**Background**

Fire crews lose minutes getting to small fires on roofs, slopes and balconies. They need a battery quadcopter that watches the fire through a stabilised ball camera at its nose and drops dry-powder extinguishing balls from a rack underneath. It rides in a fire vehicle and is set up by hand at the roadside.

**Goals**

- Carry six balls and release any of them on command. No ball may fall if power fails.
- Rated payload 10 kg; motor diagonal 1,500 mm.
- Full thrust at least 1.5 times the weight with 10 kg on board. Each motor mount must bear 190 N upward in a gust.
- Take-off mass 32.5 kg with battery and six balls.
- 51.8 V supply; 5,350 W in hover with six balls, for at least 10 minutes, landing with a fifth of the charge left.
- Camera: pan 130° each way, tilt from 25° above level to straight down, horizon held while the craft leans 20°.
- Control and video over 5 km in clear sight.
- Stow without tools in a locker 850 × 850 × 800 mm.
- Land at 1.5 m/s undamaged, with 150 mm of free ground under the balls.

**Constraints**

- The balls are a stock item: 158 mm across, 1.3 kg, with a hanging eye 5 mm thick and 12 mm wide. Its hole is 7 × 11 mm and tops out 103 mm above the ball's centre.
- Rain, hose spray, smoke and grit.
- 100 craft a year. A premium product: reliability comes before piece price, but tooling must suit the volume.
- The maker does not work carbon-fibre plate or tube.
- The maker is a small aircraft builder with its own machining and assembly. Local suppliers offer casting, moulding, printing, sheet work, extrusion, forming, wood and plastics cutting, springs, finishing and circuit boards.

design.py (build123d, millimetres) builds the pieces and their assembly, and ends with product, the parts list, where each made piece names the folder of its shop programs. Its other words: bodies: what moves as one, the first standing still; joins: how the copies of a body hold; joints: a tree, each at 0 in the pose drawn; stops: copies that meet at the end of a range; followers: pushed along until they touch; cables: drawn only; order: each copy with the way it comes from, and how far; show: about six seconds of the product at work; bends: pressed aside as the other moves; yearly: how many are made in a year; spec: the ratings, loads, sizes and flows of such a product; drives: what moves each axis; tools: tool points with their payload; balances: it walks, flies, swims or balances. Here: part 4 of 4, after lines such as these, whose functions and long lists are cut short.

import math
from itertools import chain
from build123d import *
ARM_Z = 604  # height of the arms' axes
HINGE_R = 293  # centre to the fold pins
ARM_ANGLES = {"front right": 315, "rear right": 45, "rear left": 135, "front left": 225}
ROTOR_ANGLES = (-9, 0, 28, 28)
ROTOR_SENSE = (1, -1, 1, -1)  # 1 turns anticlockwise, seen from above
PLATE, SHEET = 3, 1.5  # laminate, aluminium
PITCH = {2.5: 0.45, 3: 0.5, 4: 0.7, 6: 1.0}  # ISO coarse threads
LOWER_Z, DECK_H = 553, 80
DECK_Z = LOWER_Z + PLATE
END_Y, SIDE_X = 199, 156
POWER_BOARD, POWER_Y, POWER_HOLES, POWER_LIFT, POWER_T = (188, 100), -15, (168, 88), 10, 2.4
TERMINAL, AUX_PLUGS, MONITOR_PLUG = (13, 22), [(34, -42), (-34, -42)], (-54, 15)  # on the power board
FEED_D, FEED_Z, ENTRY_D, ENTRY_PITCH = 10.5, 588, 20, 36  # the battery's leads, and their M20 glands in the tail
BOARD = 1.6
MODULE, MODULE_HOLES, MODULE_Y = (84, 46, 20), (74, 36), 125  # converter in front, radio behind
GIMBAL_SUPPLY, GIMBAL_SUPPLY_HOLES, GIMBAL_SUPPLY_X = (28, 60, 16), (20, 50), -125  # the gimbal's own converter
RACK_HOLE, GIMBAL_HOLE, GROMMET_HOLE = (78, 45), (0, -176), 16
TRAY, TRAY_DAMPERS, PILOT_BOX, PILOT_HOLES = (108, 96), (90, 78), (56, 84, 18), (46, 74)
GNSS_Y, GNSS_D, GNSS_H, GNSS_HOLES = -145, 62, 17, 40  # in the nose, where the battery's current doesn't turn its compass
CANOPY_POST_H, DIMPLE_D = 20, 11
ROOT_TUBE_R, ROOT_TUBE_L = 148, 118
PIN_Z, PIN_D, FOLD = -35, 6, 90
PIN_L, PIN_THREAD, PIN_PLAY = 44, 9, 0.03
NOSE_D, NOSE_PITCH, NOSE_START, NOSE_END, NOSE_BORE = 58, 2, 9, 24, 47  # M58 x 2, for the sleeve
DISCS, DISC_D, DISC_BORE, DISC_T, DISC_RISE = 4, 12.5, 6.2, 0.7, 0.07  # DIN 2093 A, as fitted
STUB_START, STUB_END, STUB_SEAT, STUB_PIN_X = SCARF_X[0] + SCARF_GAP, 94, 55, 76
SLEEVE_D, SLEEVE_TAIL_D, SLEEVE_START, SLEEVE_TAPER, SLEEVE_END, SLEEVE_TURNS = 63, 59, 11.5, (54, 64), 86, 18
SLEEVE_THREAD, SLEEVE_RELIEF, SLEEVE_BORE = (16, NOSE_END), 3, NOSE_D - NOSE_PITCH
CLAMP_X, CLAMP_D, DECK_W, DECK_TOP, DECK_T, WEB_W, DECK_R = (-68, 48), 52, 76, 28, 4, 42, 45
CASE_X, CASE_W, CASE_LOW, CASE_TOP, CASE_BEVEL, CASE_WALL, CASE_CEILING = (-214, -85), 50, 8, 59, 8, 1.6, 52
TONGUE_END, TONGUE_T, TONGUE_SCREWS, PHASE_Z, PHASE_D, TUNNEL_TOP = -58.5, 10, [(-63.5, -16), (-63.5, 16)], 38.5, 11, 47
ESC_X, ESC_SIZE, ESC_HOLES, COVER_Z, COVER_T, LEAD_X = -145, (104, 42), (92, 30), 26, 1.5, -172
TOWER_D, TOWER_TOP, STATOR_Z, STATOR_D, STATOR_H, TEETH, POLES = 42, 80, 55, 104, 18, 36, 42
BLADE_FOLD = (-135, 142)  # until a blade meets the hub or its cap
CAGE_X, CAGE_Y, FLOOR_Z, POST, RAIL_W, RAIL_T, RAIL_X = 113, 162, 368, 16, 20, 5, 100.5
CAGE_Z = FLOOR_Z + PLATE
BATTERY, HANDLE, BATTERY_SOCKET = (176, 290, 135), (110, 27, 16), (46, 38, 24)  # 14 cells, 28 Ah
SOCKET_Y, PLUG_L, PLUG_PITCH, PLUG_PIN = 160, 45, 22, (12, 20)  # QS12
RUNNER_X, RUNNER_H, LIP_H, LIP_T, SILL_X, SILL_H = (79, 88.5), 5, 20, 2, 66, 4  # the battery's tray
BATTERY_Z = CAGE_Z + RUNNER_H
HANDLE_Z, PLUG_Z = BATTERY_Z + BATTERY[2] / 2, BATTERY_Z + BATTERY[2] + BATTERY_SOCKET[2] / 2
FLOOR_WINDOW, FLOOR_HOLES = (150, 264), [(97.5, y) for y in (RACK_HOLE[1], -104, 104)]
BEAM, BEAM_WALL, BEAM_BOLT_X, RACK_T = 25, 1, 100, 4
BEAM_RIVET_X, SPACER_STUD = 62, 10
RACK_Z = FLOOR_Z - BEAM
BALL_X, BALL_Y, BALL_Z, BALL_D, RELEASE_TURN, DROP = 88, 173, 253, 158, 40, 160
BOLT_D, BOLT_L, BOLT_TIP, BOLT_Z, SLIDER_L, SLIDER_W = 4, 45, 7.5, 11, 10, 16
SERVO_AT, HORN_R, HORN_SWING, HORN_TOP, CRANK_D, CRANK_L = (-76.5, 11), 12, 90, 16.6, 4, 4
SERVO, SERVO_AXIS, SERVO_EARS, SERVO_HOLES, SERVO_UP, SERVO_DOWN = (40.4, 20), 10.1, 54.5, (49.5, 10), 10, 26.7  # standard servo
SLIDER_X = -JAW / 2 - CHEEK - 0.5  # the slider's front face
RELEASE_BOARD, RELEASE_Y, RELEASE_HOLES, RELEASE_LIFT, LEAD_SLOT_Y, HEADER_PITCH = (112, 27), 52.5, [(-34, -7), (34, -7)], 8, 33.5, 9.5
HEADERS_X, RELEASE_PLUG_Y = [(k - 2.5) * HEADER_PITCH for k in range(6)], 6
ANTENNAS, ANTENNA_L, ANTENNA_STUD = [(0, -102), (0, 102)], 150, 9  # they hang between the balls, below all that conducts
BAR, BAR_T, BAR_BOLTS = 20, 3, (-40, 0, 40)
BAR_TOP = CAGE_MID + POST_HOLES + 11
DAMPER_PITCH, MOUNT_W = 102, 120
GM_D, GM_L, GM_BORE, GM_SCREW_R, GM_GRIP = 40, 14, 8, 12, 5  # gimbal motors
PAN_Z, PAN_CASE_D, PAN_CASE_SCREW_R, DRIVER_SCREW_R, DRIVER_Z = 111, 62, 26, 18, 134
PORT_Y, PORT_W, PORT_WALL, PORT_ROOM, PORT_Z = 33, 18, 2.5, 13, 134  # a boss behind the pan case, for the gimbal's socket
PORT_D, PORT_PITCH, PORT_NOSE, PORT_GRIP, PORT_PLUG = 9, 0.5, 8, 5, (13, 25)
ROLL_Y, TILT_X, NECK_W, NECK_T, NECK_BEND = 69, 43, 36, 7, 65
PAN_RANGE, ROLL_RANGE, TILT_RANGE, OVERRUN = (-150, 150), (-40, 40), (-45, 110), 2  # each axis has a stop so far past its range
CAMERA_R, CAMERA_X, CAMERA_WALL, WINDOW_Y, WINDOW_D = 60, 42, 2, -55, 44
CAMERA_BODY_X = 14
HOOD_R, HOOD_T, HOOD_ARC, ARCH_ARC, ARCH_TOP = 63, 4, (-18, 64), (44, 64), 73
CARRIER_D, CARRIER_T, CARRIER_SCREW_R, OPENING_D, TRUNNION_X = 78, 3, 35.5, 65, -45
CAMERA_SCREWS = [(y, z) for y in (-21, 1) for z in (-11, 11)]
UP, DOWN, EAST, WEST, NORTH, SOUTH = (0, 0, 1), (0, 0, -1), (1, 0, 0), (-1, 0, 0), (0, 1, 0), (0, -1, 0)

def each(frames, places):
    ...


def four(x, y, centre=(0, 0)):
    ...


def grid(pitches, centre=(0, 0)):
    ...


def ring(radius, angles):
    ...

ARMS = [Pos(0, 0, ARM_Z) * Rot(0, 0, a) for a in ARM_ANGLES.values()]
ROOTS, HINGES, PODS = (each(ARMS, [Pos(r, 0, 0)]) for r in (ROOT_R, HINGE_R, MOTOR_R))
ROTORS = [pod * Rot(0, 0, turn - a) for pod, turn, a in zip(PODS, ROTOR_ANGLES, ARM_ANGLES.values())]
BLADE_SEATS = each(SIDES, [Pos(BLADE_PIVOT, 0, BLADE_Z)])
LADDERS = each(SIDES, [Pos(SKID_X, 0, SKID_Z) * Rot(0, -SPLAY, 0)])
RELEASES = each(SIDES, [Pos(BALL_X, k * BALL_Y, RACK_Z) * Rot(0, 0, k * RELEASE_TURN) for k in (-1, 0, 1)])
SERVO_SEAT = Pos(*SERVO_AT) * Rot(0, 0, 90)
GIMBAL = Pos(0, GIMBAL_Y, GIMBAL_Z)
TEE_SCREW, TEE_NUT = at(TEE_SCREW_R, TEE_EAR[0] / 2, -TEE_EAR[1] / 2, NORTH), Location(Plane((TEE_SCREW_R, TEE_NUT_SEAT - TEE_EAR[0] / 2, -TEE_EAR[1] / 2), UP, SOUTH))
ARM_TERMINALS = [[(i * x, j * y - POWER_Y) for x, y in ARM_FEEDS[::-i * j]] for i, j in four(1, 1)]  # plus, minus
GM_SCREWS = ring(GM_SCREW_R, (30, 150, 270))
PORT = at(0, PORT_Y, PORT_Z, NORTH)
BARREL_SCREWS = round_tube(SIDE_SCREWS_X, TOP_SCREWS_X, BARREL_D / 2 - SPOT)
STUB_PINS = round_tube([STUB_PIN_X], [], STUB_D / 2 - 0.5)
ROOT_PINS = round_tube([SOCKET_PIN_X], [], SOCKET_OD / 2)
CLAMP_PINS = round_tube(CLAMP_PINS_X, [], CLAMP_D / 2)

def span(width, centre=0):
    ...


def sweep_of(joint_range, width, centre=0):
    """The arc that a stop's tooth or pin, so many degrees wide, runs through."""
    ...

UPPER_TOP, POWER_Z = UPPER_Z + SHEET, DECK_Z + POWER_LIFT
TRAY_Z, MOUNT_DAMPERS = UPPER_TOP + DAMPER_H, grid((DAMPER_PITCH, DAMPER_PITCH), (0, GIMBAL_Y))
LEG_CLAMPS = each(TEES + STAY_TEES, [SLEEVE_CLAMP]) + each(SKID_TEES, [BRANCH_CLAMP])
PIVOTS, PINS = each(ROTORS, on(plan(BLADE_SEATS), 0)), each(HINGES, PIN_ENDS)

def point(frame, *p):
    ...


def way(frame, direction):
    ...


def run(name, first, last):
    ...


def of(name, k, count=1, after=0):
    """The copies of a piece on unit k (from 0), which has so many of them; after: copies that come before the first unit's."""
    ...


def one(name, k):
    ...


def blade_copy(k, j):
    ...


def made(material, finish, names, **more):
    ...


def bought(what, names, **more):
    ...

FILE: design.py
def thread(male, d, start, end, pitch=None):
    return {"male": male, "d": d, "pitch": pitch or PITCH[d], "from": list(start), "to": list(end)}


def holes(d, spots, z0, z1):
    return [thread(False, d, (x, y, z0), (x, y, z1)) for x, y in spots]


CARBON, ANODISED, NYLON, BLACK_STEEL = "#1d1d1f plastic", "#242426 anodised aluminium", "#262628 plastic", "blackened steel"
SERVO_NAME = "hobby servo standard 55 g, metal gears, 1 N m, 6 V, with a 25T aluminium arm and a JST PH plug"
GM_NAME = "brushless gimbal motor 40 x 14, hollow shaft, two bearings, magnetic encoder, 12 V, 0.2 N m"
KIT_NAME = "frameless outrunner motor set 104 x 18, 36 slots, 42 poles, 100 KV, 52 V, 50 A, 80 A peak"
PORT_NAME = "keyed micro circular connector, screw coupling M9 x 0.5, 4 poles, 7 A, IP68"

PIECES = {
    **made("phenolic laminate", CARBON, "Lower plate, Cage front, Cage side, Cage door, Cage floor, Rack plate, Gimbal bracket, Gimbal plate"),
    **made("aluminium 6061-T6", ANODISED, "Root tube, Arm tube, Rung, Stay"),
    **made("aluminium 7075-T6", ANODISED, "Upper plate, Tray, Root socket, Hinge socket, Hinge fork, Hinge link, Hub, Hub cap, Leg, Skid"),
    **made("aluminium 7075-T6", ANODISED, "Hinge barrel", threads=[thread(True, NOSE_D, (NOSE_START, 0, 0), (NOSE_END, 0, 0), NOSE_PITCH)]),
    **made("aluminium 6061-T6", ANODISED, "Lock sleeve", threads=[thread(False, NOSE_D, *[(x, 0, 0) for x in SLEEVE_THREAD], NOSE_PITCH)]),
    **made("aluminium 6061-T6", ANODISED, "Pod clamp, Controller case, Motor base, Motor bell, Leg socket, Cage rail, Rack beam, Clevis, Slider, Gimbal bar, Camera carrier"),
    **made("aluminium 6063-T6", ANODISED, "Cage post"),
    **made("aluminium 5052-H32", ANODISED, "Controller cover"),
    **made("acetal (POM)", "black plastic", "Release rod"),
    **made("aluminium 6061-T6", "aluminium", "Inner spacer, Outer spacer"),
    **made("mild steel S235", "#2a2a2c paint", "Rotor ring"),
    **made("stainless steel 420", "stainless steel", "Motor shaft, Blade sleeve"),
    **made("stainless steel 304", "stainless steel", "Friction plate"),
    **made("spring steel", BLACK_STEEL, "Sleeve catch", flexible=True),
    **made("brass C360", "brass", "Hinge bush"),
    **made("PA12", NYLON, "End wall, Tail wall, Side wall, Pod bracket, Case strap, Tee, Stay tee, Skid tee, Stay foot, Battery tray, Battery keeper, Pan case, Pan arm, Yoke, Left ear, Camera shell"),
    **made("ABS", "#29292b plastic", "Canopy"),
    **made("ABS", "#111113 plastic", "Holder"),
    **made("PC", "clear", "Lens"),
    **made("rubber EPDM", "black rubber", "Skid cap"),
    **made("foam", "dark grey foam", "Foam ring, Battery pad, Pan gasket"),
    **made("FR4", "green", "Power board, Release board"),
    **made("FR4", "white", "Light board"),
    **bought("ISO7380 M2.5x6", "Camera screw"), **bought("ISO7380 M2.5x8", "Gimbal screw", finish=BLACK_STEEL),
    **bought("ISO7380 M3x5", "Release board screw"), **bought("ISO7380 M3x6", "Board screw, Sensor screw"), **bought("ISO7380 M3x6", "Catch screw", finish=BLACK_STEEL),
    **bought("ISO7380 M3x8", "Standoff screw, Canopy screw, Module screw, Rod screw, Pillar screw", finish=BLACK_STEEL),
    **bought("ISO7380 M3x10", "Lens screw, Holder screw"), **bought("ISO7380 M3x12", "Bracket screw, Servo screw, Keeper screw", finish=BLACK_STEEL),
    **bought("ISO7380 M4x5", "Barrel screw", finish=BLACK_STEEL), **bought("ISO7380 M4x8", "Deck screw, Pin screw", finish=BLACK_STEEL),
    **bought("ISO7380 M4x10", "Root screw, Cap screw, Leg socket screw", finish=BLACK_STEEL), **bought("ISO7380 M4x12", "Fork screw, Bar screw", finish=BLACK_STEEL),
    **bought("ISO7380 M4x16", "Long root screw"), **bought("ISO7380 M6x12", "Shaft screw"), **bought("ISO7380 M6x30", "Blade bolt"),
    **bought("ISO4762 M3x16", "Strap screw, Case screw, Tee screw", finish=BLACK_STEEL), **bought("ISO4762 M3x30", "Cover screw"),
    **bought("ISO4762 M4x10", "Motor screw", finish=BLACK_STEEL), **bought("ISO4762 M4x18", "Pinch screw", finish=BLACK_STEEL), **bought("ISO4762 M4x40", "Beam bolt"),
    **bought("ISO10642 M4x16", "Link screw, Hub screw, Rail screw"), **bought("ISO10642 M4x12", "Rack screw"), **bought("ISO10642 M3x8", "Clevis screw"),
    **bought("ISO4026 M3x3", "Slider screw"), **bought("ISO4026 M3x5", "Locating screw", finish=BLACK_STEEL),
    **bought("ISO10511 M3", "Servo nut, Tee nut", finish=BLACK_STEEL), **bought("ISO10511 M4", "Lock nut"), **bought("ISO7040 M6", "Blade nut", finish=BLACK_STEEL),
    **bought("ISO4035 M6", "Antenna nut"),
    **bought("TAPPING 2.2x6.5", "Driver screw"), **bought("TAPPING 2.2x9.5", "Carrier screw"),
    **bought("TAPPING 2.9x9.5", "Pan case screw, Tray screw", finish=BLACK_STEEL), **bought("TAPPING 2.9x13", "Ear screw", finish=BLACK_STEEL),
    **bought("hardened pivot pin 6 g6 x 44, tapped M4 at both ends", "Hinge pin", material="hardened steel", finish=BLACK_STEEL, grams=8.3,
             threads=holes(4, [(0, 0)], 0, PIN_THREAD) + holes(4, [(0, 0)], PIN_L, PIN_L - PIN_THREAD)), **bought("ISO2338 4x45", "Release pin"),
    **bought("disc spring DIN 2093 A, 12.5 x 6.2 x 0.7, 1 high when free, 660 N at 0.77", "Hinge spring", material="spring steel 51CrV4", finish=BLACK_STEEL, grams=0.51, flexible=True),
    **bought("slotted spring pin ISO 8752 4 x 16, heavy duty, 11.24 kN", "Link pin", material="spring steel", finish=BLACK_STEEL, grams=0.98, flexible=True),
    **bought("slotted spring pin ISO 8752 3 x 5, heavy duty, 6.32 kN", "Socket pin, Root pin", material="spring steel", finish=BLACK_STEEL, grams=0.17, flexible=True),
    **bought("slotted spring pin ISO 8752 3 x 8, heavy duty, 6.32 kN", "Stop pin", material="spring steel", finish=BLACK_STEEL, grams=0.27, flexible=True),
    **bought("blind rivet 3 x 8, dome, aluminium, grip 3.5 to 5", "Socket rivet, Beam rivet", material="aluminium AlMg3.5", finish=ANODISED, grams=0.37, set=True),
    **bought("ORING 48x2", "Sleeve ring"), **bought("ORING 43x2", "Lens ring"),
    **bought("BEARING 6002", "Motor bearing outer, Motor bearing inner"), **bought("BEARING 6800", "Tilt bearing outer, Tilt bearing inner"),
    **bought("bore circlip DIN 472 32 x 1.2, groove 33.7 x 1.3", "Circlip", material="spring steel", finish=BLACK_STEEL, grams=2.2, flexible=True),
    **bought("wave spring washer for a 32 mm bearing seat, 31.6 x 26.4 x 0.4, 3 high when free, 50 N at 1.6", "Wave washer", material="spring steel", finish="bright steel", grams=0.7, flexible=True),
    **bought("large or penny washer ISO7093 M6, 18 x 1.6, zinc steel", "Shaft washer", material="mild steel", finish="zinc steel", grams=2.8),
    **bought("PTFE washer 10.2 x 24 x 0.5", "Blade washer", material="PTFE", finish="white plastic", grams=0.42),
    **bought("shim washer 10.2 x 24 x 0.5", "Blade shim", material="stainless steel 301", finish="stainless steel", grams=1.5),
    **bought("wave spring washer 24 x 17.2 x 0.4, 1.7 high when free, 105 N at 1.0", "Blade spring", material="spring steel", finish="bright steel", grams=0.7, flexible=True),
    **bought("round aluminium standoff M3 x 80, female-female", "Standoff", material="aluminium", finish=ANODISED, grams=5.7, threads=holes(3, [(0, 0)], 0, 9) + holes(3, [(0, 0)], DECK_H, DECK_H - 9)),
    **bought("hexagon standoff M3 x 20, male-female, brass", "Canopy post", material="brass", finish="brass", grams=4.4,
             threads=holes(3, [(0, 0)], CANOPY_POST_H, CANOPY_POST_H - 7) + [thread(True, 3, (0, 0, 0), (0, 0, -8))]),
    **bought("brass board pillar, 10 long, tapped M3 through", "Board standoff", material="brass", finish="brass", grams=1.8, threads=holes(3, [(0, 0)], 0, POWER_LIFT)),
    **bought("brass board pillar, 8 long, tapped M3 through", "Release board pillar", material="brass", finish="brass", grams=1.4, threads=holes(3, [(0, 0)], 0, RELEASE_LIFT)),
    **bought("hexagon standoff M4 x 25, male-female, 8 across flats, aluminium", "Rack spacer", material="aluminium", finish=ANODISED, grams=3.8,
             threads=holes(4, [(0, 0)], BEAM, BEAM - SPACER_STUD) + [thread(True, 4, (0, 0, 0), (0, 0, -SPACER_STUD))]),
    **bought("knurled thumb screw M4 x 10, low, head 16 x 3.5, with a nylon locking patch", "Thumb screw", material="stainless steel 303", finish=BLACK_STEEL, grams=6.1, threads=[thread(True, 4, (0, 0, 0), (0, 0, -10))]),
    **bought("low-head shoulder screw 4 x 4, M3", "Crank screw", material="stainless steel 303", finish="stainless steel", grams=1.1, threads=[thread(True, 3, (0, 0, 0), (0, 0, -3.2))]),
    **bought("split rubber grommet for a 16 mm hole, 16 x 12, 3 mm panel", "Plate grommet", material="rubber", finish="black rubber", grams=1.6, flexible=True),
    **bought("sleeved rubber grommet for a 16 mm hole, 16 x 12, 1.5 mm panel, tail 9 long", "Cover grommet", material="rubber", finish="black rubber", grams=2, flexible=True),
    **bought("cable gland M20 x 1.5, cable 7 to 13 mm, nylon, IP68", "Cable gland", material="PA6", finish="black plastic", grams=12.8, threads=[thread(True, ENTRY_D, (0, 0, 0), (0, 0, -8), 1.5)]),
    **bought("nylon locknut M20 x 1.5", "Gland nut", material="PA6", finish="black plastic", grams=2, threads=[thread(False, ENTRY_D, (0, 0, 0), (0, 0, 6), 1.5)]),
    # On four each, the flight controller bobs at 19 Hz and the gimbal at 14 Hz; the frame warps at about 26 Hz, and in hover the rotors turn at 46 to 54 Hz.
    **bought("hollow ball damper 17 x 15 for 8 mm holes, 0.5 N/mm", "Damper", material="silicone rubber, 20 shore a", finish="black rubber", grams=1.7, flexible=True),
    **bought("hollow ball damper 17 x 15 for 8 mm holes, 1.5 N/mm", "Gimbal damper", material="silicone rubber, 45 shore a", finish="black rubber", grams=1.7, flexible=True),
    **bought("anti-drop pin 4 x 32 for ball dampers", "Safety pin", material="PA6", finish="black plastic", grams=0.7),
    **bought("push-on retaining washer for a 4 mm pin, 11 across", "Safety clip", material="spring steel", finish=BLACK_STEEL, grams=0.2),
    **bought(KIT_NAME, "Stator", material="electrical steel", finish="steel", grams=394), **bought(KIT_NAME, "Winding", material="copper", finish="copper", grams=188),
    **bought(KIT_NAME, "Magnets", material="neodymium N45SH", finish="nickel", grams=91),
    **bought("potted brushless speed controller, field-oriented, 14 cells, 80 A, 120 A peak, with CAN telemetry and a 5 V lamp output", "Speed controller", material="aluminium, FR4", finish="#2d4a36 plastic", grams=110),
    **bought("folding propeller blade 34.7 x 10 inch, anticlockwise", "Anticlockwise blade", material="carbon-filled nylon", finish="#3a3a3c plastic", grams=74),
    **bought("folding propeller blade 34.7 x 10 inch, clockwise", "Clockwise blade", material="carbon-filled nylon", finish="#3a3a3c plastic", grams=74),

    **bought("DC converter, 20 to 80 V in; 5 V 5 A, 12 V 5 A and a switched 6 V 10 A out", "Converter", material="aluminium", finish="aluminium", grams=110, threads=holes(3, grid(MODULE_HOLES), 0, 7)),
    **bought("DC converter, 20 to 80 V in; 12 V 6 A out, current-limited", "Gimbal converter", material="aluminium", finish="aluminium", grams=40, threads=holes(3, grid(GIMBAL_SUPPLY_HOLES), 0, 7)),
    **bought(f"panel socket of a {PORT_NAME}", "Gimbal socket", material="aluminium", finish="black paint", grams=3, threads=[thread(True, PORT_D, (0, 0, -PORT_WALL), (0, 0, PORT_NOSE), PORT_PITCH)]),
    **bought(f"plug of a {PORT_NAME}", "Gimbal plug", material="aluminium", finish="black paint", grams=5, threads=[thread(False, PORT_D, (0, 0, PORT_NOSE - PORT_GRIP), (0, 0, PORT_NOSE), PORT_PITCH)]),
    **bought("panel nut M9 x 0.5, 11 across flats", "Socket nut", material="brass", finish="nickel", grams=0.7, threads=[thread(False, PORT_D, (0, 0, 0), (0, 0, 2), PORT_PITCH)]),
    **bought("control and video radio 2.4 GHz, 5 km, 12 V 6 W, with two MMCX antenna sockets", "Radio", material="aluminium", finish="dark grey paint", grams=95, threads=holes(3, grid(MODULE_HOLES), 0, 7)),
    **bought("whip antenna 2.4 GHz, 3 dBi, 150 long, M6 stud, with lead and MMCX plug", "Antenna", material="TPE on brass", finish="black plastic", grams=14, threads=[thread(True, 6, (0, 0, 0), (0, 0, ANTENNA_STUD))]),
    **bought("flight controller with three inertial units, barometer and fail-safe processor, 5 V 3 W", "Flight controller", material="aluminium", finish="#c8641e paint", grams=90, threads=holes(3, grid(PILOT_HOLES), 0, 7)),
    **bought("satellite receiver with compass and antenna, 5 V 1 W", "Satellite receiver", material="ABS", finish="black plastic", grams=48, threads=holes(3, [(x, 0) for x in span(GNSS_HOLES)], 0, 7)),
    **bought("lithium polymer battery pack, 14 cells, 51.8 V, 28 Ah, 10 C, with protection board, 300 A fuse, thermistor and QS12 socket", "Battery", material="lithium cells in a PC case", finish="#eef2f4 plastic", grams=9500),
    **bought("anti-spark plug QS12, 250 A, 400 A peak", "Battery plug", material="PA6", finish="black plastic", grams=70),
    **bought("dry-powder extinguishing ball, 1.3 kg, with hanging eye", "Ball", material="PVC shell, dry powder", finish="#a80c10 plastic", grams=1300, prop=True),
    **bought(SERVO_NAME, "Servo", material="pa6, glass-filled", finish="black plastic", grams=54),
    **bought(SERVO_NAME, "Servo horn", material="aluminium", finish="aluminium", grams=4, threads=holes(3, [(HORN_R, 0)], HORN_TOP, HORN_TOP - 3.5)),
    **bought(GM_NAME, "Gimbal stator", material="aluminium, steel, copper", finish=ANODISED, grams=30, threads=holes(2.5, GM_SCREWS, 0, 4.5)),
    **bought(GM_NAME, "Gimbal rotor", material="aluminium, steel", finish=ANODISED, grams=26, threads=holes(2.5, GM_SCREWS, GM_L, GM_L - 4.5)),
    **bought("three-axis gimbal driver board, 12 V, 1.5 A a motor", "Gimbal driver", material="FR4", finish="green plastic", grams=9),
    **bought("camera module, one-inch sensor, 20 megapixels, with lens and inertial sensor, 12 V 4 W", "Camera", material="aluminium", finish="black paint", grams=120,
             threads=[thread(False, 2.5, (CARRIER_T - CAMERA_X, y, z), (CARRIER_T - CAMERA_X + 5, y, z)) for y, z in CAMERA_SCREWS]),
    **bought("tinted optical window 44 x 2", "Window", material="glass", finish="#303236 plastic", grams=7.6),
}

# Screws in metal threads go in with medium threadlocker, which the joins leave out
BODIES, JOINS, JOINTS, STOPS, FOLLOWERS, DRIVES, CABLES = {"frame": ["Lower plate-1"]}, [], [], [], [], [], []
WORLD = Pos(0, 0, 0)


def put(copies, side=UP, travel=40, frame=WORLD):
    return {"put": [copies] if isinstance(copies, str) else copies, "from": way(frame, side), "travel": travel}


def screwed(names, places, travel=25):
    """Each screw comes in along its own axis."""
    return [put(name, UP, travel, place) for name, place in zip(names, places)]


def group(name, first, *steps):
    return {"group": name, "steps": [{"put": [first] if isinstance(first, str) else first}, *steps]}


def hinge(name, parent, child, frame, centre, axis, **more):
    JOINTS.append({"name": name, "type": "hinge", "on": parent, "moves": child, "at": point(frame, *centre), "axis": way(frame, axis), **more})


# ---- Arms, rotors and blades
ARM_GROUPS, PROPELLERS, ACROSS, STOWED = [], [], {}, {}
for k, (name, angle) in enumerate(ARM_ANGLES.items()):
    arm, sleeve, rotor, fold, lock, spin = (f"{name} {word}" for word in ("arm", "sleeve", "rotor", "fold", "lock", "motor"))
    H, P = HINGES[k], PODS[k]
    BODIES[arm] = [c for n, count in (
        ("Hinge socket", 1), ("Sleeve ring", 1), ("Hinge link", 1), ("Link screw", 2), ("Link pin", 1), ("Socket pin", 2), ("Arm tube", 1),
        ("Locating screw", 4), ("Pod clamp", 1), ("Pinch screw", 3), ("Pod bracket", 1),
        ("Bracket screw", 2), ("Controller case", 1), ("Case screw", 2), ("Speed controller", 1), ("Controller cover", 1), ("Cover grommet", 1), ("Cover screw", 4), ("Case strap", 1),
        ("Strap screw", 2), ("Light board", 1), ("Lens ring", 1), ("Lens", 1), ("Lens screw", 2), ("Motor base", 1), ("Motor screw", 4), ("Stator", 1), ("Winding", 1),
        ("Motor bearing outer", 2), ("Outer spacer", 1), ("Wave washer", 1), ("Circlip", 1)) for c in of(n, k, count)]
    BODIES[sleeve] = [one("Lock sleeve", k)]
    BODIES[rotor] = [c for n, count in (
        ("Motor bell", 1), ("Rotor ring", 1), ("Magnets", 1), ("Motor shaft", 1), ("Motor bearing inner", 2), ("Inner spacer", 1), ("Shaft washer", 1), ("Shaft screw", 1), ("Hub", 1),
        ("Hub screw", 4), ("Hub cap", 1), ("Cap screw", 1), ("Blade washer", 4), ("Blade spring", 2), ("Blade shim", 2),
        ("Blade sleeve", 2), ("Blade bolt", 2), ("Blade nut", 2)) for c in of(n, k, count)]
    JOINS += [[one(a, k), one(b, k), how] for a, b, how in (
        ("Root tube", "Root socket", "glue"), ("Root tube", "Hinge barrel", "glue"), ("Hinge barrel", "Root socket", "glue"), ("Hinge fork", "Hinge barrel", "glue"),
        ("Arm tube", "Hinge socket", "glue"), ("Pod clamp", "Arm tube", "clamp"), ("Case strap", "Arm tube", "clamp"),
        ("Stator", "Motor base", "glue"), ("Magnets", "Rotor ring", "glue"),
        ("Rotor ring", "Motor bell", "glue"), ("Motor shaft", "Motor bell", "press"), ("Link pin", "Hinge link", "press"))]
    JOINS += [[c, one(into, k), "press"] for n, into in (("Root pin", "Root socket"), ("Socket pin", "Hinge socket")) for c in of(n, k, 2)]
    ACROSS[spin] = (angle + 90 - ROTOR_ANGLES[k]) * ROTOR_SENSE[k] % 180  # blades across the arm, for folding
    # Unlocked, the arm is lowered by hand against the friction plates, and stays on its stop.
    hinge(fold, "frame", arm, H, (0, 0, PIN_Z), NORTH, range=[0, FOLD], after={lock: 360 * SLEEVE_TURNS, spin: ACROSS[spin]}, holds_by=[of("Friction plate", k, 2)[0], one("Hinge link", k)])
    JOINTS.append({"name": lock, "type": "screw", "on": arm, "moves": sleeve, "at": point(H, NOSE_END, 0, 0), "axis": way(H, EAST), "pitch": NOSE_PITCH,
                   "range": [0, 360 * SLEEVE_TURNS], "comes_out": True})  # its thread is free after four turns, and it is slid the rest of the way
    hinge(spin, arm, rotor, P, (0, 0, STATOR_Z), (0, 0, ROTOR_SENSE[k]))
    STOPS += [{"joint": fold, "at": 0, "between": [one("Hinge socket", k), one("Hinge barrel", k)]}, {"joint": fold, "at": FOLD, "between": [one("Hinge link", k), one("Hinge fork", k)]},
              {"joint": lock, "at": 0, "between": [one("Lock sleeve", k), one("Hinge socket", k)]}]
    # 0.095 N m per A. 80 N take 3.0 N m at 2,900 rpm. At 38 kg with leads and balls, hover takes 93 N and 3.5 N m; with 10 kg of payload, 3.7 N m, 79% of the rating.
    # Full thrust is 170 N at 6.4 N m and 4,200 rpm, 1.8 times the weight.
    DRIVES.append({"joint": spin, "by": [one("Stator", k), one("Magnets", k)], "rated": 4.7, "peak": 7.5, "speed": 25200})
    for j, seat in enumerate(each([ROTORS[k]], BLADE_SEATS)):
        body = f"{name} blade {j + 1}"
        BODIES[body] = [blade_copy(k, j)]
        STOWED[f"{body} fold"] = ((angle - ROTOR_ANGLES[k] - 180 * j) * ROTOR_SENSE[k] - ACROSS[spin]) % 360 - 180  # back along the arm
        hinge(f"{body} fold", rotor, body, seat, (0, 0, 0), (0, 0, ROTOR_SENSE[k]), range=list(BLADE_FOLD), holds_by=[of("Blade washer", 2 * k + j, 2)[1], blade_copy(k, j)])

    outer, inner = of("Motor bearing outer", k, 2), of("Motor bearing inner", k, 2)
    ARM_GROUPS += [
        group(f"{name} magnet ring", one("Rotor ring", k), put(one("Magnets", k), DOWN)),
        group(f"{name} bell", one("Motor bell", k), put(one("Motor shaft", k), UP, 70), put(f"@{name} magnet ring", DOWN, 60)),
        group(f"{name} motor", one("Motor base", k), put([outer[1], inner[1]], DOWN, 55), put(one("Outer spacer", k), DOWN, 50), put(one("Inner spacer", k), DOWN, 50),
              put(one("Wave washer", k), DOWN), put([outer[0], inner[0]], DOWN), put(one("Circlip", k), DOWN), put([one("Stator", k), one("Winding", k)], UP),
              put(f"@{name} bell", UP, 60), put(one("Shaft washer", k), DOWN), put(one("Shaft screw", k), DOWN)),
        group(f"{name} cover", one("Controller cover", k), put(one("Cover grommet", k), UP, 20)),
        group(f"{name} controller", one("Controller case", k), put(one("Speed controller", k), DOWN, 60), put(f"@{name} cover", DOWN), put(of("Cover screw", k, 4), DOWN, 55)),
        group(f"{name} boom", one("Hinge socket", k), put(one("Arm tube", k), EAST, 45, H), *screwed(of("Socket pin", k, 2), each([H], STUB_PINS)),
              put(one("Hinge link", k), DOWN), put(of("Link screw", k, 2), DOWN), put(one("Link pin", k), DOWN), put(one("Sleeve ring", k), EAST, 420, H), put(one("Lock sleeve", k), EAST, 490, H),
              put(one("Pod clamp", k), EAST, 120, H), *screwed(of("Locating screw", k, 4), each([P], CLAMP_PINS)), put(of("Pinch screw", k, 3), NORTH, 40, H),
              put(f"@{name} controller"), put(of("Case screw", k, 2)), put(one("Case strap", k), DOWN), put(of("Strap screw", k, 2), DOWN),
              put(f"@{name} motor"), put(of("Motor screw", k, 4), DOWN, 70), put(one("Pod bracket", k), DOWN), put(of("Bracket screw", k, 2), DOWN),
              *[put(c, EAST, 40, H) for c in (one("Light board", k), one("Lens ring", k), one("Lens", k), of("Lens screw", k, 2))]),
        group(f"{name} knuckle", one("Hinge barrel", k), put(one("Hinge fork", k), WEST, 120, H), put(one("Fork screw", k))),
        group(f"{name} wing", one("Root socket", k), put(one("Root tube", k), EAST, 70, H), *screwed(of("Root pin", k, 2), each([H], ROOT_PINS)),
              put(f"@{name} knuckle", EAST, 90, H), *screwed(of("Barrel screw", k, 8), each([H], BARREL_SCREWS)),
              put(f"@{name} boom", EAST, 60, H), put(of("Friction plate", k, 2), DOWN, 30), put(one("Hinge pin", k), NORTH, 60, H),
              *[put(c, UP, 30, PINS[j]) for j in (2 * k, 2 * k + 1) for c in (*of("Hinge spring", j, DISCS), one("Hinge bush", j), one("Pin screw", j))],
              put(one("Sleeve catch", k)), put(one("Catch screw", k)))]
    washers = of("Blade washer", k, 4)
    PROPELLERS += [
        group(f"{name} propeller", one("Hub", k), put(of("Blade spring", k, 2)), put(of("Blade shim", k, 2)), put(washers[0::2]), put([blade_copy(k, 0), blade_copy(k, 1)]), put(washers[1::2]),
              put(one("Hub cap", k)), put(of("Blade sleeve", k, 2)), put(one("Cap screw", k)), put(of("Blade bolt", k, 2)), put(of("Blade nut", k, 2), DOWN)),
        put(f"@{name} propeller"), put(of("Hub screw", k, 4))]

# ---- Gimbal
BODIES["pan frame"] = ["Gimbal rotor-1", "Pan arm-1", "Gimbal stator-2", *run("Gimbal screw", 4, 9)]
BODIES["roll frame"] = ["Gimbal rotor-2", "Yoke-1", "Left ear-1", "Gimbal stator-3", "Tilt bearing outer-1", *run("Gimbal screw", 10, 15), *run("Ear screw", 1, 2)]
BODIES["camera ball"] = ["Gimbal rotor-3", "Camera shell-1", "Camera carrier-1", "Camera-1", "Window-1", "Tilt bearing inner-1", "Stop pin-1", *run("Gimbal screw", 16, 18), *run("Carrier screw", 1, 3), *run("Camera screw", 1, 4)]
hinge("pan", "frame", "pan frame", GIMBAL, (0, 0, PAN_Z), UP, range=list(PAN_RANGE))
hinge("roll", "pan frame", "roll frame", GIMBAL, (0, ROLL_Y, 0), NORTH, range=list(ROLL_RANGE))
hinge("tilt", "roll frame", "camera ball", GIMBAL, (0, 0, 0), EAST, range=list(TILT_RANGE))
STOPS += [{"joint": joint, "at": angle, "between": pair} for joint, ends, pair in (
    ("pan", PAN_RANGE, ["Pan arm-1", "Pan case-1"]), ("roll", ROLL_RANGE, ["Yoke-1", "Pan arm-1"]), ("tilt", TILT_RANGE, ["Stop pin-1", "Left ear-1"])) for angle in sweep_of(ends, 0)]
DRIVES += [{"joint": joint, "by": [one("Gimbal stator", k), one("Gimbal rotor", k)], "rated": 0.1, "peak": 0.2, "speed": 100} for k, joint in enumerate(("pan", "roll", "tilt"))]
JOINS += [["Window-1", "Camera shell-1", "glue"], ["Tilt bearing outer-1", "Left ear-1", "glue"], ["Tilt bearing inner-1", "Camera carrier-1", "press"], ["Stop pin-1", "Camera carrier-1", "press"]]
JOINS += [[one("Safety clip", k), one("Safety pin", k), "press"] for k in range(4)]
GIMBAL_GROUPS = [
    group("camera", "Camera carrier-1", put("Stop pin-1", WEST), put("Camera-1", EAST), put(run("Camera screw", 1, 4), WEST)),
    group("ear", "Left ear-1", put(["Tilt bearing outer-1", "Tilt bearing inner-1"], EAST)),
    group("head", "Yoke-1", put(["Gimbal stator-2", "Gimbal rotor-2"], NORTH), put(run("Gimbal screw", 10, 12), SOUTH), {"put": ["Gimbal stator-3", "Gimbal rotor-3"], "path": [[-30, 0, 0], [0, -90, 0]]},
          put(run("Gimbal screw", 13, 15), EAST), put("Camera shell-1", SOUTH, 130), put(run("Gimbal screw", 16, 18), WEST, 110), put("Window-1", SOUTH),
          {"put": ["@camera"], "path": [[-5, 0, 0], [0, 20, 0], [-70, 0, 0]]}, put(run("Carrier screw", 1, 3), WEST), put("@ear", WEST), put(run("Ear screw", 1, 2), WEST)),
    group("gimbal", "Pan case-1", put(["Gimbal stator-1", "Gimbal rotor-1"], DOWN), put(run("Gimbal screw", 1, 3)), {"put": ["Gimbal socket-1"], "path": [[0, -11, 0], [0, 0, 25]]}, put("Socket nut-1", NORTH, 15),
          put("Gimbal driver-1"), put(run("Driver screw", 1, 2)), put("Pan gasket-1"), put("Gimbal plate-1"), put(run("Pan case screw", 1, 3)), put("Pan arm-1", DOWN), put(run("Gimbal screw", 4, 6), DOWN), put("@head", SOUTH, 160), put(run("Gimbal screw", 7, 9), NORTH),
          put(run("Gimbal damper", 1, 4)), put("Gimbal bracket-1"), put(run("Safety pin", 1, 4)), put(run("Safety clip", 1, 4), DOWN, 15),
          put("Gimbal bar-1", DOWN, 20), put(run("Bar screw", 3, 5)), put(run("Lock nut", 5, 7), DOWN, 15))]

# ---- Releases
RELEASE_GROUPS, LATCHES = [], []
for k, R in enumerate(RELEASES):
    horn, pin, ball, release = (f"{word} {k + 1}" for word in ("horn", "pin", "ball", "release"))
    BODIES |= {horn: [one("Servo horn", k), one("Crank screw", k)], pin: [one("Slider", k), one("Release pin", k), one("Slider screw", k), one("Release rod", k), *of("Rod screw", k, 2)], ball: [one("Ball", k)]}
    hinge(release, "frame", horn, R, (*SERVO_AT, SERVO_UP), DOWN, range=[0, HORN_SWING])
    JOINTS += [{"name": f"draw {k + 1}", "type": "slide", "on": "frame", "moves": pin, "at": point(R, SLIDER_X, 0, BOLT_Z), "axis": way(R, WEST), "range": [0, HORN_R + 0.1]},
               {"name": f"drop {k + 1}", "type": "slide", "on": "frame", "moves": ball, "at": point(R, 0, 0, BOLT_Z), "axis": list(DOWN), "range": [0, DROP], "after": {release: HORN_SWING},
                "comes_out": True, "holds_by": "load"}]  # the ball hangs on the pin, and falls freely once that is drawn: no slide guides it
    FOLLOWERS.append({"joint": f"draw {k + 1}", "between": [one("Release rod", k), one("Crank screw", k)], "pushed": True})  # both ways, by the walls of the cross slot
    DRIVES.append({"joint": release, "by": [one("Servo", k), one("Servo horn", k)], "rated": 0.33, "peak": 1, "speed": 350})
    JOINS += [[one("Foam ring", k), one("Holder", k), "glue"]]
    RELEASE_GROUPS += [group(f"latch {k + 1}", one("Clevis", k), put(one("Slider", k)), put(one("Release pin", k), EAST, 70, R), put(one("Slider screw", k))),
                       group(f"holder {k + 1}", one("Holder", k), put(one("Foam ring", k), DOWN, 90))]
    LATCHES += [put(f"@latch {k + 1}"), put(of("Clevis screw", k, 2), DOWN), put([one("Servo", k), one("Servo horn", k)], UP, 50), put(of("Servo screw", k, 4)), put(of("Servo nut", k, 4), DOWN),
                put(one("Release rod", k)), put(of("Rod screw", k, 2)), put(one("Crank screw", k))]

# ---- Landing gear: each leg comes out of its three clamps by itself
LADDER_GROUPS = []
for k, L in enumerate(LADDERS):
    legs, tees, stay_tees, skid_tees, rungs, stays, feet, shoes, caps = (of(n, k, 2) for n in ("Leg", "Tee", "Stay tee", "Skid tee", "Rung", "Stay", "Stay foot", "Leg socket", "Skid cap"))
    clamps = [n for n in range(len(LEG_CLAMPS)) if n // 2 % 2 == k]
    for j in (0, 1):
        JOINS += [[a, b, "glue"] for a, b in ((legs[j], shoes[j]), (rungs[0], tees[j]), (rungs[1], stay_tees[j]), (stays[j], stay_tees[j]), (stays[j], feet[j]), (one("Skid", k), skid_tees[j]))]
        JOINS += [[fitting[j], legs[j], "clamp"] for fitting in (tees, stay_tees, skid_tees)] + [[caps[j], one("Skid", k), "press"]]
    LADDER_GROUPS += [
        group(f"skid {k + 1}", one("Skid", k), *[put(c, side, 250, L) for pair in (skid_tees, caps) for c, side in zip(pair, (SOUTH, NORTH))]),
        group(f"lower rung {k + 1}", rungs[0], put(tees[0], SOUTH, 40, L), put(tees[1], NORTH, 40, L)),
        group(f"upper rung {k + 1}", rungs[1], put(stay_tees[0], SOUTH, 40, L), put(stay_tees[1], NORTH, 40, L), put(stays, WEST, 40, L), put(feet, WEST, 40, L)),
        group(f"ladder {k + 1}", f"@skid {k + 1}", put(legs, UP, 40, L), put(f"@lower rung {k + 1}", UP, 430, L), put(f"@upper rung {k + 1}", UP, 230, L), put(shoes, UP, 50, L),
              put(of("Socket rivet", k, 2), EAST, 25, L),
              *[put(one(name, n), UP, 25, LEG_CLAMPS[n] * place) for n in clamps for name, place in (("Tee screw", TEE_SCREW), ("Tee nut", TEE_NUT))])]

# ---- Battery: it is lifted by its handle over the tray's sills
JOINS += [["Battery pad-1", "Battery tray-1", "glue"], ["Battery plug-1", "Battery-1", "press"]]
BATTERY_TILT = math.degrees(math.asin((SILL_H + 0.5) / BATTERY[1]))

ORDER = [
    {"put": ["Lower plate-1"]}, put(run("Plate grommet", 1, 2), UP, 15), put(run("Board standoff", 1, 4)), put(run("Board screw", 1, 4), DOWN), put("Power board-1"),
    put(run("Board screw", 5, 8)), put(["Converter-1", "Gimbal converter-1", "Radio-1"]), put(run("Module screw", 1, 8), DOWN), put(run("Battery keeper", 1, 2), DOWN), put(run("Keeper screw", 1, 4), DOWN, 60),
    put(run("Standoff", 1, 12)), put(run("Standoff screw", 1, 12), DOWN),
    *ARM_GROUPS, *[put(f"@{name} wing") for name in ARM_ANGLES], put(run("Root screw", 1, 12), DOWN),
    *[step for k in (0, 1) for step in (group(f"cage frame {k + 1}", one("Cage rail", k), put(of("Cage post", k, 2), DOWN), put(of("Rail screw", k, 2))), put(f"@cage frame {k + 1}", DOWN))],
    put(run("Long root screw", 1, 4), DOWN), put(["Cage front-1", *run("Cage side", 1, 2)], DOWN, 190),
    *RELEASE_GROUPS,
    group("grommets", "Cage floor-1", put(run("Plate grommet", 3, 5), UP, 15)),
    group("floor", "Battery tray-1", put("Battery pad-1", NORTH), put(run("Lock nut", 1, 4), DOWN, 15), put("@grommets", DOWN), put(run("Tray screw", 1, 4), DOWN)),
    put("@floor", DOWN), put(run("Rack spacer", 1, 4), DOWN),
    group("rack", "Rack plate-1", *LATCHES, put(run("Release board pillar", 1, 2)), put(run("Pillar screw", 1, 2), DOWN), put("Release board-1"), put(run("Release board screw", 1, 2)),
          put(run("Antenna", 1, 2), DOWN), put(run("Antenna nut", 1, 2)), put(run("Rack beam", 1, 2)), put(run("Beam rivet", 1, 4), DOWN)),
    put("@rack", DOWN), put(run("Rack screw", 1, 4), DOWN, 50),
    *LADDER_GROUPS, put("@ladder 1", EAST, 70), put("@ladder 2", WEST, 70), put(run("Leg socket screw", 1, 16), UP, 95), put(run("Beam bolt", 1, 4), DOWN, 50),
    *[step for k in range(len(RELEASES)) for step in (put(f"@holder {k + 1}", DOWN, 100), put(of("Holder screw", k, 4), DOWN, 100))],
    group("tail", "Tail wall-1", put(run("Cable gland", 1, 2), NORTH), put(run("Gland nut", 1, 2), SOUTH)), put("@tail", UP, 90), put(["End wall-1", *run("Side wall", 1, 2)], UP, 90),
    group("autopilot", "Tray-1", put("Flight controller-1"), put(run("Sensor screw", 1, 4), DOWN)),
    group("deck", "Upper plate-1", put(run("Damper", 1, 4)), put("@autopilot"), put("Satellite receiver-1"), put(run("Sensor screw", 5, 6), DOWN)),
    put("@deck"), put(run("Deck screw", 1, 16) + run("Standoff screw", 13, 20) + run("Canopy post", 1, 4)),
    *GIMBAL_GROUPS, put("@gimbal", SOUTH, 120), put(run("Bar screw", 1, 2), SOUTH), {"put": ["Gimbal plug-1"], "path": [[0, 8, 0], [0, 0, -12], [180, 0, 0]]},
    put("Canopy-1", UP, 90), put(run("Canopy screw", 1, 4)), *PROPELLERS,
    {**put("Battery-1", NORTH, 330, Rot(BATTERY_TILT, 0, 0)), "turn": {"at": [0, -BATTERY[1] / 2, BATTERY_Z], "axis": list(EAST), "angle": BATTERY_TILT}},
    put("Cage door-1", NORTH), put(run("Thumb screw", 1, 4), NORTH), put("Battery plug-1", NORTH, 30),
    # To load a ball, its servo draws the pin and shuts it again at the pilot's command, with the motors disarmed.
    *[{**put(one("Ball", k), DOWN, 130), "aside": {c: way(R, (-HORN_R, 0, 0)) for c in BODIES[f"pin {k + 1}"]}} for k, R in enumerate(RELEASES)]]

# 51.8 V: battery, 28 Ah, 103 A in loaded hover, 160 A at the motors' rating and 260 A at full thrust (170 N a rotor), by two 25 mm2 silicone leads, which run side by side to 350 A terminals
#   on the power board. The anti-spark plug is the main switch; it stands outside the door, on a slack loop.
#   The board feeds each speed controller (65 A at full thrust) from 85 A terminals, M5 for plus and M4 for minus, by two 6 mm2 leads with ring lugs, twisted inside the body.
#   The lugs are reached through the side hatches, with only the canopy off.
#   Through the hinge these and the signal lead each run in a polyester braid. Three 4 mm2 phase leads go on to the motor (80 A peak), which is commutated without sensors.
#   The board reports the volts and the speed controllers report the amperes to the flight controller.
#   Each of the two converters has a ceramic fuse of its own, 6.3 x 32, 5 A, which breaks 10 kA at 125 V DC; the pack drives 1.7 kA into a short.
# 5 V, 5 A: converter to flight controller and satellite receiver. Each speed controller gives its light board 5 V, 0.3 A.
# 6 V, 10 A: converter to release board, whose 8 A fuse feeds the six servos (0.5 A running, 2 A stalled); their pulses come from the flight controller.
#   The flight controller switches this rail on only when the pilot arms the release; without it, the cranks keep the pins shut.
# 12 V, 5 A: converter to the radio (0.5 A), and nothing else. Two coaxial leads run from the radio to the antennas under the rack.
# 12 V, 6 A, current-limited: gimbal converter to gimbal driver (4.9 A at most), with the radio's video and control pair, by a sealed plug behind the pan case.
#   The driver feeds the three gimbal motors (1.5 A), their encoders and the camera through the hollow shafts.
# A cable that stands alone has all its cores in one jacket, and the lugs, the twist and the plugs at the bought units are left undrawn
# Stop: the pilot's kill switch, by radio; the flight controller then takes the pulses off all four signal leads. On the ground: the plug.


def cable(d, colour, *stretches):
    """Each stretch is a list of stations: [body, point, direction]."""
    CABLES.append({"d": d, "finish": f"{colour} rubber", "through": [station for stretch in stretches for station in stretch]})


def bent(radius, *corners, body="frame", frame=WORLD):
    """Stations along straight runs that are joined by bends of this radius."""
    p = [Vector(*c) for c in corners]
    runs = [(b - a).normalized() for a, b in zip(p, p[1:])]
    spots = [(p[0], runs[0])]
    for corner, before, after in zip(p[1:], runs, runs[1:]):
        back = radius * math.tan(math.radians(before.get_angle(after)) / 2)
        spots += [(corner - before * back, before), (corner + after * back, after)]
    spots.append((p[-1], runs[-1]))
    apart = [s for s, before in zip(spots, [None] + spots) if not before or (s[0] - before[0]).length > 1]
    return [[body, point(frame, *spot), way(frame, tuple(heading))] for spot, heading in apart]


def coil(body, frame, phase):
    """Two loose turns inside an arm tube: the slack that the fold takes up."""
    turns = [(COIL_X + COIL_PITCH * k / 4, math.radians(phase + 90 * k)) for k in range(9)]
    lead = COIL_PITCH / (2 * math.pi)
    return [[body, point(frame, x, COIL_R * math.cos(a), COIL_R * math.sin(a)), way(frame, tuple(Vector(lead, -COIL_R * math.sin(a), COIL_R * math.cos(a)).normalized()))] for x, a in turns]


COIL_X, COIL_R, COIL_PITCH = 104, 14, 64
BOARD_TOP, ESC_LOW, PILOT_Z, MODULE_Z = POWER_Z + POWER_T, CASE_CEILING - 8, TRAY_Z + SHEET + 9, DECK_Z + 11
for k, name in enumerate(ARM_ANGLES):
    arm, H, P = f"{name} arm", HINGES[k], PODS[k]
    sx, sy = four(1, 1)[k]
    for j, (d, colour, phase, (hx, hy)) in enumerate(((5.2, "red", 210, (0, -2.7)), (5.2, "black", 330, (0, 2.7)), (3.4, "grey", 90, (-4, 0)))):
        y, z = ring(6, [phase])[0]
        entry = [point(ARMS[k], r, y, z) for r in (ROOT_TUBE_R - 30, HINGE_R - 60)]
        if j < 2:
            lug = Vector(*ARM_TERMINALS[k][j], 0) + (0, POWER_Y, BOARD_TOP + 10)
            start = [tuple(lug), tuple(lug + (0, 15 * sy, 0))]
        else:
            start = [(sx * PILOT_BOX[0] / 2, sy * 35, PILOT_Z), (sx * 78, sy * 35, PILOT_Z), (sx * 78, sy * 46, ARM_Z + 18)]
        cable(d, colour, bent(3.4 * d, *start, *entry), bent(0, (STUB_SEAT + 8, y, z), (STUB_SEAT + 9, y, z), body=arm, frame=H)[:1], coil(arm, H, phase),
              bent(3.4 * d, (LEAD_X - 24, hy, z - 2), (LEAD_X + hx, hy, z - 2), (LEAD_X + hx, hy, ESC_LOW), body=arm, frame=P))
    for (y, z), colour in zip(ring(2.4, (90, 210, 330)), ("yellow", "red", "black")):
        cable(4, colour, bent(12.5, (-110, y, ESC_LOW + z), (-98, y, PHASE_Z + z), (-46 - z, y, PHASE_Z + z), (-39.5 - z, y, STATOR_Z - 6), body=arm, frame=P))
    cable(2, "white", bent(10, (LEAD_X + 4, 0, ESC_LOW), (LEAD_X + 4, 0, 0), (CLAMP_X[1], 0, 0), body=arm, frame=P))

for side, colour in ((1, "red"), (-1, "black")):
    pin, gland, close, lug, loop = side * PLUG_PITCH / 2, side * ENTRY_PITCH / 2, side * (FEED_D + 0.3) / 2, POWER_Y + TERMINAL[1], END_Y + 72
    cable(FEED_D, colour, bent(3.1 * FEED_D, (pin, SOCKET_Y + PLUG_L, PLUG_Z), (pin, loop, PLUG_Z), (gland, loop, FEED_Z), (gland, END_Y - 22, FEED_Z), (close, END_Y - 52, FEED_Z),
                               (close, lug + 44, FEED_Z), (side * TERMINAL[0], lug + 20, FEED_Z), (side * TERMINAL[0], lug, FEED_Z)))

FRONT, REAR = MODULE[1] / 2 - MODULE_Y, MODULE_Y - MODULE[1] / 2  # the inner faces of converter and radio
BYPASS_X = POWER_BOARD[0] / 2 + 7  # leads pass beside the power board
for (x, y), corners in zip(AUX_PLUGS, ([(0, FRONT - 10, ARM_Z + 5), (0, FRONT - 10, DECK_Z + MODULE[2])], [(GIMBAL_SUPPLY_X, -20, ARM_Z + 5), (GIMBAL_SUPPLY_X, -20, DECK_Z + GIMBAL_SUPPLY[2])])):
    cable(4, "red", bent(13, (x, POWER_Y + y, BOARD_TOP + 10), (x, POWER_Y + y, ARM_Z + 5), *corners))
cable(3, "black", bent(10, (-20, FRONT, MODULE_Z), (-20, FRONT + 16, MODULE_Z), (-20, -53, ARM_Z + 14), (-20, -53, PILOT_Z), (-20, -PILOT_BOX[1] / 2, PILOT_Z)))  # 5 V
cable(2.5, "grey", bent(9, (MONITOR_PLUG[0], POWER_Y + MONITOR_PLUG[1], BOARD_TOP + 6), (MONITOR_PLUG[0], POWER_Y + MONITOR_PLUG[1], ARM_Z), (-70, 0, ARM_Z + 16), (-70, 0, PILOT_Z), (-PILOT_BOX[0] / 2, 0, PILOT_Z)))
cable(3, "black", bent(10, (0, -PILOT_BOX[1] / 2, PILOT_Z), (0, -58, PILOT_Z), (0, -72, UPPER_TOP + 6), (0, GNSS_Y + GNSS_D / 2, UPPER_TOP + 6)))  # satellite receiver
cable(3, "grey", bent(10, (20, PILOT_BOX[1] / 2, PILOT_Z), (20, 53, PILOT_Z), (20, 53, ARM_Z + 14), (20, REAR - 16, MODULE_Z), (20, REAR, MODULE_Z)))  # radio's data
cable(3, "black", bent(10, (-32, FRONT, MODULE_Z), (-32, FRONT + 10, MODULE_Z), (-BYPASS_X, FRONT + 30, MODULE_Z), (-BYPASS_X, REAR - 30, MODULE_Z), (-32, REAR - 10, MODULE_Z), (-32, REAR, MODULE_Z)))  # 12 V

# Rack: 6 V and the six pulses, the antennas' leads, then a lead to each servo
RELEASE_TOP, CHASE_X = RACK_Z + RELEASE_LIFT + BOARD, FLOOR_HOLES[0][0]
for d, colour, off, start in ((3.5, "red", -1.7, [(32, FRONT, MODULE_Z), (32, FRONT + 10, MODULE_Z), (BYPASS_X, FRONT + 30, MODULE_Z + 6), (BYPASS_X, RACK_HOLE[1] - 1.7, MODULE_Z + 6),
                                                (RACK_HOLE[0], RACK_HOLE[1] - 1.7, MODULE_Z + 6)]),
                              (3, "grey", 1.9, [(PILOT_BOX[0] / 2, 0, PILOT_Z), (RACK_HOLE[0], 0, PILOT_Z), (RACK_HOLE[0], 0, ARM_Z + 10), (RACK_HOLE[0], RACK_HOLE[1] + 1.9, ARM_Z - 4)])):
    y, end = RACK_HOLE[1] + off, RELEASE_Y + math.copysign(RELEASE_PLUG_Y, off)
    cable(d, colour, bent(11, *start, (RACK_HOLE[0], y, LOWER_Z - 12), (CHASE_X, y, LOWER_Z - 36), (CHASE_X, y, RELEASE_TOP + 4), (70, end, RELEASE_TOP + 4), (RELEASE_BOARD[0] / 2, end, RELEASE_TOP + 4)))
for side, antenna, (x, y) in zip((-1, 1), ANTENNAS, FLOOR_HOLES[1:]):
    hole, socket, stud = (RACK_HOLE[0] + 3.8 * side, RACK_HOLE[1]), MODULE_Y + 8 * side, RACK_Z - RACK_T + ANTENNA_STUD
    cable(2, "black", bent(7, (MODULE[0] / 2, socket, MODULE_Z), (hole[0], socket, MODULE_Z), (*hole, MODULE_Z), (*hole, LOWER_Z - 14), (x, hole[1] + 12 * side, LOWER_Z - 34), (x, y, CAGE_Z + 40),
                           (x, y, stud + 8.5), (*antenna, stud + 8.5), (*antenna, stud)))
LEAD_Z, LOOP_Z = RACK_Z - SERVO_DOWN + 4, RACK_Z - 40
SERVO_LEADS = (  # each servo's header, and its lead's way under the rack plate
    (3, [(20, -70, LOOP_Z), (4.5, -45, LOOP_Z)]), (4, []), (5, [(9.5, 147.5, LOOP_Z), (9.5, 90, LOOP_Z), (22.5, 60, LOOP_Z)]),
    (0, [(-22.5, 70, LOOP_Z)]), (1, [(-13.5, -31, LOOP_Z)]), (2, [(-9.5, -147.5, LOOP_Z), (-9.5, -88, LOOP_Z), (-4.5, -60, LOOP_Z)]))
for R, (header, corners) in zip(RELEASES, SERVO_LEADS):
    x, out = HEADERS_X[header], [point(R * SERVO_SEAT, SERVO_AXIS + reach, 0, LEAD_Z - RACK_Z) for reach in (0, 10)]
    under = [*out, *corners, (x, LEAD_SLOT_Y, LOOP_Z)] if corners else [out[0], (x, LEAD_SLOT_Y, LEAD_Z)]
    cable(2.4, "black", bent(7.6, *under, (x, LEAD_SLOT_Y, RELEASE_TOP + 2.5), (x, RELEASE_Y - RELEASE_BOARD[1] / 2 + 2, RELEASE_TOP + 2.5)))

# Gimbal: 12 V and the radio's video and control pair to the plug, and from the socket to the driver; from there, fine-wire bundles through the hollow shafts to each motor with its encoder, and to the camera
LOOP_X, LOOP_Y, PLUG_END = MOUNT_W / 2 + 8, -CAGE_Y - BAR - 8, point(GIMBAL * PORT, 0, 0, PORT_NOSE - PORT_GRIP + PORT_PLUG[1])  # a slack loop round the bracket's edge
for x, colour, start in ((-1.4, "red", [(GIMBAL_SUPPLY_X, -GIMBAL_SUPPLY[1] / 2), (GIMBAL_SUPPLY_X, -48), (-52, -152), (-40, GIMBAL_HOLE[1] - 1.4)]),
                         (1.4, "grey", [(-MODULE[0] / 2, MODULE_Y), (-60, MODULE_Y), (-BYPASS_X - 4, 76), (-BYPASS_X - 4, -64), (-48, -148), (-36, -166)])):
    hole, over, level = (x, GIMBAL_HOLE[1] + x), BAR_TOP + 10, PLUG_END[2]
    cable(2.5, colour, bent(8.5, *[(*spot, MODULE_Z + 2) for spot in (*start, hole)], (*hole, over), (LOOP_X + x, LOOP_Y + x, over), (LOOP_X + x, LOOP_Y + x, level), (-x, LOOP_Y + x, level), (-x, *PLUG_END[1:])))
    cable(1, colour, bent(0, (-x, PORT_Y - PORT_WALL - 5.5, PORT_Z + 1), (-x, 21.4, PORT_Z + 1), frame=GIMBAL))
GROOVE_Y, GROOVE_Z, GROOVE_R = ROLL_Y + GM_L + 2.5, PAN_Z - NECK_T + 2.5, HOOD_R - 0.7
for (x, y), colour in zip(ring(GM_BORE / 2 + 0.4, (30, 150, 270)), ("red", "yellow", "black")):
    cable(1, colour, bent(0, (x, y, DRIVER_Z), (x, y, PAN_Z + GM_L), frame=GIMBAL))
for colour, side in (("red", 1), ("black", -1)):
    for d, off, end in ((1, 0.55, "camera"), (0.7, 1.4, "tilt"), (0.7, 2.1, "roll")):
        neck, hood = GIMBAL * Pos(side * off, 0, 0), GIMBAL * Pos(0, 0, side * off)
        down = [bent(0, (0, 0, DRIVER_Z), (0, 0, PAN_Z + GM_L), frame=neck), bent(5, (0, 0, PAN_Z + 2), (0, 0, GROOVE_Z), (0, 12, GROOVE_Z), body="pan frame", frame=neck),
                bent(NECK_BEND - 4.5, (0, 20, GROOVE_Z), (0, GROOVE_Y, GROOVE_Z), (0, GROOVE_Y, 30), body="pan frame", frame=neck)]
        into_roll = bent(5, (0, GROOVE_Y, 12), (0, GROOVE_Y, 0), (0, GROOVE_Y - 7, 0), body="pan frame", frame=neck)
        over = [(0, ROLL_Y + 2, 0), *[(x, y, 0) for x, y in ring(GROOVE_R, (90, 78, 67, 56, 45))], (TILT_X + GM_L + 2.3, 23, 0)]
        cable(d, colour, *down, *{
            "roll": [bent(2.3, (0, GROOVE_Y, 18), (0, GROOVE_Y, 7), (0, ROLL_Y + GM_L, 7), body="pan frame", frame=neck)],
            "tilt": [into_roll, bent(2.3, *over, (over[-1][0], 7, 0), (TILT_X + GM_L, 7, 0), body="roll frame", frame=hood)],
            "camera": [into_roll, bent(5, *over, (over[-1][0], 0, 0), (TILT_X + GM_L - 5, 0, 0), body="roll frame", frame=hood),
                       bent(0, (TILT_X - GM_GRIP, 0, 0), (CAMERA_BODY_X, 0, 0), body="camera ball", frame=hood)]}[end])

LOCKS, FOLDS, MOTORS = ([f"{name} {word}" for name in ARM_ANGLES] for word in ("lock", "fold", "motor"))


def flying(turns, **move):
    return {**{motor: 360 * turns + ACROSS[motor] for motor in MOTORS}, **move}


product = {
    "name": "Firefighting quadcopter, 1,500 mm, with ball camera and six extinguishing balls",
    "yearly": 100,
    "pieces": PIECES, "bodies": BODIES, "joins": JOINS, "joints": JOINTS, "stops": STOPS, "followers": FOLLOWERS,
    "bends": [[one("Sleeve catch", k), one("Lock sleeve", k)] for k in range(len(ARMS))],
    "drives": DRIVES, "cables": CABLES, "order": ORDER,
    "tools": [{"on": "Rack plate-1", "at": [0, 0, BALL_Z], "payload_kg": 10}],
    "balances": True,
    "show": [
        {"move": flying(2, pan=75, roll=20, tilt=20), "seconds": 1.2, "steady": True},
        {"move": flying(4, pan=-75, roll=-20, tilt=45), "seconds": 1.2, "steady": True},
        {"move": flying(5, pan=0, roll=0, tilt=85, **{f"release {k}": HORN_SWING for k in (1, 4)}), "seconds": 0.6, "steady": True},
        {"move": flying(6, **{f"drop {k}": DROP for k in (1, 4)}, **{f"release {k}": HORN_SWING for k in (2, 3, 5, 6)}), "seconds": 0.6, "steady": True},
        {"move": flying(7, tilt=0, **{f"drop {k}": DROP for k in (2, 3, 5, 6)}), "seconds": 0.6, "steady": True},
        {"move": {**STOWED, **{lock: 360 * SLEEVE_TURNS for lock in LOCKS}}, "seconds": 0.8},
        {"move": {fold: FOLD for fold in FOLDS}, "seconds": 1.2}],
    "spec": {"grams": 32500, "volts": 51.8, "watts": 5350, "loads": [{"on": "Motor base-1", "newtons": 190, "way": list(UP)}]},  # one rotor's full thrust, in a gust
}
